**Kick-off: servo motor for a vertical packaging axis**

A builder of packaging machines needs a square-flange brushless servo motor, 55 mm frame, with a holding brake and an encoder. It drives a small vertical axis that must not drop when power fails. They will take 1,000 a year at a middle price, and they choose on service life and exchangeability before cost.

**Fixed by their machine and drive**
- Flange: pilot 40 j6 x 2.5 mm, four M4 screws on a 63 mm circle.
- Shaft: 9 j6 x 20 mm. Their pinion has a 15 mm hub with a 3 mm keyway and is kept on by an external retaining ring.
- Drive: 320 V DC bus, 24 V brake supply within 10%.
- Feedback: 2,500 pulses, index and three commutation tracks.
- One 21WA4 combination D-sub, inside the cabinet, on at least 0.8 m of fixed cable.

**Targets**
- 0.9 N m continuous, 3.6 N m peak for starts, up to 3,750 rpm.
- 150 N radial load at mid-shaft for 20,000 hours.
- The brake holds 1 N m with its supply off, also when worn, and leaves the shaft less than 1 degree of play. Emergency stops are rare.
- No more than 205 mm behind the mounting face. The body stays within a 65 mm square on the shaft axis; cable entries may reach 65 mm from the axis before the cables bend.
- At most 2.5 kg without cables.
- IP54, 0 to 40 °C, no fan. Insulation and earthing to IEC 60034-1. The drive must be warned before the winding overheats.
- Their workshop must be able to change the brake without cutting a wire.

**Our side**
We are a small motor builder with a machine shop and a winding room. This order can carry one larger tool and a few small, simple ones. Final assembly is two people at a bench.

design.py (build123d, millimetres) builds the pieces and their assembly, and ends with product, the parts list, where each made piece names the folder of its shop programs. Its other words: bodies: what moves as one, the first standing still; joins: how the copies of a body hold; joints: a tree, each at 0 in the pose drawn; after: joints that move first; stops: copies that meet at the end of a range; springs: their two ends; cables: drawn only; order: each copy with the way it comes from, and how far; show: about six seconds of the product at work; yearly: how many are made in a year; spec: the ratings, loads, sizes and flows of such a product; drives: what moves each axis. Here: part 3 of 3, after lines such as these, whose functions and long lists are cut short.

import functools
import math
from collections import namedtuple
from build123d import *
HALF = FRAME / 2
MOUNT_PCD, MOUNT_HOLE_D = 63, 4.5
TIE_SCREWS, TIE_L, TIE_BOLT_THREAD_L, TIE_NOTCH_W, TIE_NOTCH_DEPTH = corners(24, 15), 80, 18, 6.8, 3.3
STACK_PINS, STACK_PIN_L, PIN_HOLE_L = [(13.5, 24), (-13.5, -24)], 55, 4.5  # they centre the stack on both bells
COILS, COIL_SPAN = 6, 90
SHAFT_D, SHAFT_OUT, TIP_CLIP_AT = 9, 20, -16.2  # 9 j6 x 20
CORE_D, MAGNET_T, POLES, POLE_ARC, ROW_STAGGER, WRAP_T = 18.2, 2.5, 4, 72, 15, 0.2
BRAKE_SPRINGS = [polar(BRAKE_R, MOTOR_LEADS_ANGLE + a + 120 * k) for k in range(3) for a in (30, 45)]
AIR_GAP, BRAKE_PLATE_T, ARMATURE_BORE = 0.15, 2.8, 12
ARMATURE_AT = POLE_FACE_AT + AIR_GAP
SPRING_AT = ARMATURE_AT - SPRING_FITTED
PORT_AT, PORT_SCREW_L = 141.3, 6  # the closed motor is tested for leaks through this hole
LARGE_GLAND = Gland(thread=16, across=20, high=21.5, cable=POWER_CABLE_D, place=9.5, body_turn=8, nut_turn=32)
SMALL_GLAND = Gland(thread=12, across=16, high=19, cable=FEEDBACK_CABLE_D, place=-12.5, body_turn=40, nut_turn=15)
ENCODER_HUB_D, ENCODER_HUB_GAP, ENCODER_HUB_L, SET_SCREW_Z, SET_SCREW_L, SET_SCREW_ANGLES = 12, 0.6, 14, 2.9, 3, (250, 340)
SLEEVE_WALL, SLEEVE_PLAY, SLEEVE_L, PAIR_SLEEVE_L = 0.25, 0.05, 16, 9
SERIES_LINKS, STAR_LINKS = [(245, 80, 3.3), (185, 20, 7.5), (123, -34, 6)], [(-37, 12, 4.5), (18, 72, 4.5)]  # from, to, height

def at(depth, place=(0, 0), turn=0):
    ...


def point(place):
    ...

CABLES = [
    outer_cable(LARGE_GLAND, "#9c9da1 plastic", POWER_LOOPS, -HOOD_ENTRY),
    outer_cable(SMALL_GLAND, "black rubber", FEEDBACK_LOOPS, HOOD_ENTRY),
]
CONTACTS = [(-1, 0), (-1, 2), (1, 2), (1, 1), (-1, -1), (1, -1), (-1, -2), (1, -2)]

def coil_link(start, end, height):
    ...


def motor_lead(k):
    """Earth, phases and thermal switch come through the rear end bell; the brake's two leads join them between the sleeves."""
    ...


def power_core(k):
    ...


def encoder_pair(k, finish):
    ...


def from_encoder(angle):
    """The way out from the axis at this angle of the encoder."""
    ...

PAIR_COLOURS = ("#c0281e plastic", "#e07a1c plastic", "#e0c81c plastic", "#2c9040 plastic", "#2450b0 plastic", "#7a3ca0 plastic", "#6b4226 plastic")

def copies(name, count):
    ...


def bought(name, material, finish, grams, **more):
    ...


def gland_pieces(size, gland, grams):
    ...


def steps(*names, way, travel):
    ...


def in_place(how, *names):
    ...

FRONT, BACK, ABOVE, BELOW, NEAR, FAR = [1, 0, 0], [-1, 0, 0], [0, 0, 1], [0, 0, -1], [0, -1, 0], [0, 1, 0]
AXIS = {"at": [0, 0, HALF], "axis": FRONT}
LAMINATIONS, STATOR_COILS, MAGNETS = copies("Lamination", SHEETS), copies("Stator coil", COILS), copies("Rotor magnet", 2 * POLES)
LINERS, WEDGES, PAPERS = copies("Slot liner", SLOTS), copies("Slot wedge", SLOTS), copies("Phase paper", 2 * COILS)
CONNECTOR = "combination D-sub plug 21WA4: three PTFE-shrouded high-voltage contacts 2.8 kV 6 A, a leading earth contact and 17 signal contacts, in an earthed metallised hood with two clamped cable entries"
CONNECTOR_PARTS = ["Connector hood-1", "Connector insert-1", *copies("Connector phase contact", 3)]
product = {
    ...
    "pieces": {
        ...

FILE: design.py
        "Access screw": {"bought": f"ISO10642 M3x{PORT_SCREW_L}", "finish": "blackened steel"},
        "Earth tag": bought("solder tag M3, straight", "brass, tinned", "tinned", 0.1),
        "Earth toothed washer": bought("serrated lock washer M3, DIN 6798 A, 3.2 x 6 x 0.4", "zinc steel", "zinc steel", 0.06),
        "Earth washer": bought("spring lock washer M3, DIN 127 B, 3.1 x 6.2 x 0.8", "zinc steel", "zinc steel", 0.11),
        "Lead sleeve": bought(f"varnished glass braid sleeve 9 x {SLEEVE_WALL}, class F, cut {SLEEVE_L} long", "glass fibre", "#d8c8a0 plastic", 0.15),
        "Pair sleeve": bought(f"varnished glass braid sleeve 12 x {SLEEVE_WALL}, class F, cut {PAIR_SLEEVE_L} long", "glass fibre", "#d8c8a0 plastic", 0.1),
        **gland_pieces("Large", LARGE_GLAND, (20, 1.6, 13)),
        **gland_pieces("Small", SMALL_GLAND, (11, 0.9, 8)),
        "Connector hood": bought(CONNECTOR, "ABS", "#f0eeea plastic", 20),
        "Connector insert": bought(CONNECTOR, "steel", "tin", 16),
        "Connector phase contact": bought(CONNECTOR, "PTFE", "white plastic", 1),
    },
    "bodies": {
        "frame": ["Front end bell-1"],
        "rotor": ["Rotor shaft-1", "Output key-1", "Magnet cage-1", *MAGNETS, "Rotor wrap-1", *copies("Balance ring", 2), "Front bearing inner-1", "Rear bearing inner-1", "Bearing circlip-1", "Tip circlip-1",
                  "Hub key-1", "Brake hub-1", "Hub circlip-1", "Friction disc-1", "Encoder hub-1", *copies("Hub set screw", 2)],  # the friction disc floats along its hub
        "armature": ["Brake armature-1"],
    },
    "joins": [
        *[[a, b, "weld"] for a, b in zip(LAMINATIONS, LAMINATIONS[1:])],  # one laser seam down each groove, listed sheet by sheet
        *[["Potting-1", name, "glue"] for name in [LAMINATIONS[0], LAMINATIONS[-1], *STATOR_COILS, *LINERS, *WEDGES, *PAPERS, "Switch cap-1"]],
        *[["Rotor shaft-1", name, "glue"] for name in [*MAGNETS, "Magnet cage-1"]],
        *[["Rotor wrap-1", name, "glue"] for name in MAGNETS],
        *[["Rotor shaft-1", name, "press"] for name in ["Output key-1", "Balance ring-1", "Balance ring-2", "Front bearing inner-1", "Rear bearing inner-1"]],
        *[["Rotor shaft-1", f"{name} circlip-1", "snap"] for name in ("Tip", "Bearing", "Hub")],
        ["Bore circlip-1", "Front end bell-1", "snap"],
        ["Brake coil-1", "Brake body-1", "glue"],
        ["Housing dowel-1", "Brake housing-1", "press"],
        ["Cover dowel-1", "Encoder cover-1", "press"],
        ["Lead sleeve-1", "Rear end bell-1", "glue"],
        ["Lead sleeve-2", "Lead guard-1", "glue"],
        ["Pair sleeve-1", "Junction housing-1", "glue"],
        ["Power socket-1", "Lead guard-1", "press"],
        ["Power plug-1", "Power socket-1", "snap"],
        ["Encoder plug-1", "Encoder body-1", "press"],  # a friction lock that is undone by hand
        *[[name, "Brake housing-1", "press"] for name in copies("Nameplate pin", 2)],
    ],
    "joints": [
        {"name": "brake", "type": "slide", "on": "frame", "moves": "armature", **AXIS, "range": [0, AIR_GAP]},
        {"name": "shaft", "type": "hinge", "on": "frame", "moves": "rotor", **AXIS, "after": {"brake": AIR_GAP}},
    ],
    "stops": [{"joint": "brake", "at": 0, "between": ["Brake armature-1", "Friction disc-1"]}, {"joint": "brake", "at": AIR_GAP, "between": ["Brake armature-1", "Brake body-1"]}],
    "springs": [{"copy": f"Brake spring-{k + 1}", "from": ["frame", point(at(SPRING_AT, p))], "to": ["armature", point(at(ARMATURE_AT, p))]} for k, p in enumerate(BRAKE_SPRINGS)],
    "drives": [{"joint": "shaft", "by": ["Stator coil-1", "Rotor magnet-1"], "rated": 0.9, "peak": 3.6, "speed": 3750 * 6, "brake": True}],
    # Rails, all from the drive in its cabinet, through the combination D-sub; the drive fuses them, and its stop button cuts the phases and the brake.
    # The grey cable (9 mm, shielded, 7 x 0.34 mm2 and 0.75 mm2 for earth) ends in the power plug under the gland plate:
    #   phases U, V, W: 320 V bus, 1.4 A at stall, 5.6 A peak; the three shrouded contacts, to the six coils in star
    #   earth: the leading contact, to the tag on the rear end bell; the hood and both shields are bonded to it
    #   brake: 24 V, 0.42 A from the drive's brake output; two signal contacts, to the brake coil
    #   thermal switch: 10 mA from the drive's trip input; one signal contact, and back by the encoder's 0 V contact
    # The black cable (5.6 mm, shielded, 7 pairs of 0.08 mm2) ends in the keyed plug on the encoder:
    #   encoder: 5 V, 0.25 A with its lines loaded; 14 signal contacts for supply, A, B, Z, U, V and W
    "cables": [
        *CABLES,
        *[power_core(k) for k in range(len(CONTACTS))],
        *[motor_lead(k) for k in range(len(CONTACTS))],
        *[encoder_pair(k, colour) for k, colour in enumerate(PAIR_COLOURS)],
        *[coil_link(*link) for link in SERIES_LINKS + STAR_LINKS],
    ],
    "order": [
        {"group": "stator", "steps": [
            {"put": [LAMINATIONS[0]]},
            *steps(copies("Stack pin", 2), way=BACK, travel=10),
            *steps(*LAMINATIONS[1:], way=BACK, travel=STACK_PIN_L),  # pressed, gauged to STACK_L within STACK_TOLERANCE, then welded
            *steps(LINERS, WEDGES, way=BACK, travel=STACK_PIN_L),  # the inserting tool draws the wedges in with the coils
            *in_place("wound", *STATOR_COILS),
            *steps(PAPERS[:COILS], way=FRONT, travel=12),
            *steps(PAPERS[COILS:], ["Thermal switch-1", "Switch cap-1"], way=BACK, travel=12),
            *in_place("poured", "Potting-1")]},
        {"group": "rotor", "steps": [  # the magnets go on unmagnetised; the rotor is magnetised once it is wrapped and balanced
            {"put": ["Rotor shaft-1"]},
            *steps("Magnet cage-1", MAGNETS[:POLES], "Balance ring-1", way=FRONT, travel=80),
            *steps(MAGNETS[POLES:], "Balance ring-2", way=BACK, travel=140),
            *in_place("wound", "Rotor wrap-1"),
            *steps(["Rear bearing inner-1", "Rear bearing outer-1"], way=BACK, travel=85)]},
        {"group": "rear bell", "steps": [
            {"put": ["Rear end bell-1"]},
            *steps("Bearing shim-1", "Wave spring-1", "Earth toothed washer-1", "Earth tag-1", "Earth washer-1", "Earth screw-1", way=FRONT, travel=30),
            *steps("Lead sleeve-1", way=BACK, travel=20)]},
        {"group": "brake", "steps": [  # the disc is centred on a square mandrel; gap, torque and release are tested on the closed unit
            {"put": ["Brake body-1"]},
            *steps("Brake coil-1", copies("Brake spring", 6), copies("Brake spacer", 3), "Brake armature-1", "Friction disc-1", "Brake plate-1", copies("Brake closing screw", 3), way=BACK, travel=20)]},
        {"group": "brake housing", "steps": [{"put": ["Brake housing-1"]}, *steps("Housing dowel-1", way=BACK, travel=35)]},
        {"group": "junction", "steps": [{"put": ["Junction housing-1"]}, *steps("Encoder plate-1", copies("Encoder plate screw", 2), "Pair sleeve-1", way=BACK, travel=12)]},
        {"group": "glands", "steps": [  # the plate slides on both cables until the nuts are tightened, so no slack is left inside
            {"put": ["Gland plate-1"]},
            *steps(*[[f"{size} gland {part}-1" for part in ("body", "seal", "nut")] for size in ("Large", "Small")], way=ABOVE, travel=30)]},
        {"group": "cover", "steps": [{"put": ["Encoder cover-1"]}, *steps("Cover dowel-1", way=FRONT, travel=10)]},
        {"put": ["Front end bell-1"]},
        *steps(["Front bearing inner-1", "Front bearing outer-1"], "Bore circlip-1", way=BACK, travel=25),
        *steps("@rotor", way=BACK, travel=50),
        *steps("Bearing circlip-1", "Tip circlip-1", way=FRONT, travel=25),
        # A fixture holds the shaft between its centres and guides the stator over the magnets
        *steps("Housing O-ring-1", "@stator", "Housing O-ring-2", "@rear bell", way=BACK, travel=160),
        *steps(copies("Tie screw", 4), way=FRONT, travel=TIE_L + 5),
        *steps("Hub key-1", "Output key-1", way=BELOW, travel=10),
        *steps("@brake", copies("Brake screw", 3), "Brake hub-1", "Hub circlip-1", way=BACK, travel=75),  # the hub goes in with the coil switched on
        # The leads are dressed in the open and their contacts clicked into the socket; the housings then slide over them, with nothing loose
        *steps("Lead sleeve-2", "Lead guard-1", copies("Guard screw", 2), "Power socket-1", way=BACK, travel=60),
        *steps("Housing O-ring-3", "@brake housing", copies("Housing screw", 4), "Housing O-ring-4", "@junction", copies("Junction screw", 4), way=BACK, travel=85),
        *steps("Power plug-1", "Gland plate gasket-1", "@glands", copies("Gland plate screw", 4), way=ABOVE, travel=30),  # the encoder's plug is passed back through its sleeve first
        *steps(["Encoder body-1", "Encoder tether-1", "Encoder hub-1"], copies("Encoder screw", 2), way=BACK, travel=30),
        *[{"put": [f"Hub set screw-{k + 1}"], "from": from_encoder(a), "travel": 25} for k, a in enumerate(SET_SCREW_ANGLES)],  # commutation is then trimmed in the tether's slots
        *steps("Encoder plug-1", way=from_encoder(90), travel=8),
        *steps("Housing O-ring-5", "@cover", copies("Cover screw", 4), way=BACK, travel=40),
        *steps("Access screw-1", way=FAR, travel=10),  # after the leak test; then earth is tested from the plug to every housing, 0.1 ohm at 10 A
        *steps("Nameplate-1", copies("Nameplate pin", 2), way=NEAR, travel=10),
        *steps(CONNECTOR_PARTS, way=ABOVE, travel=20),
    ],
    "show": [
        {"move": {"brake": AIR_GAP}, "seconds": 0.4},
        {"move": {"shaft": 720}, "seconds": 2},
        {"move": {"shaft": 450}, "seconds": 1},
        {"move": {"shaft": 540}, "seconds": 0.6},
        {"move": {"shaft": 0}, "seconds": 1.6},
        {"move": {"brake": 0}, "seconds": 0.4},
    ],
    "spec": {
        "grams": 2000,
        "volts": 230, "watts": 350, "ip": 54,
        "mates": [["Front end bell-1", f"PCD {MOUNT_PCD}"]],
        "loads": [{"on": "Rotor shaft-1", "newtons": 150, "way": [0, 0, -1], "at": [SHAFT_OUT / 2, 0, HALF]}, {"joint": "shaft", "newton_metres": 3.6}],
    },
}
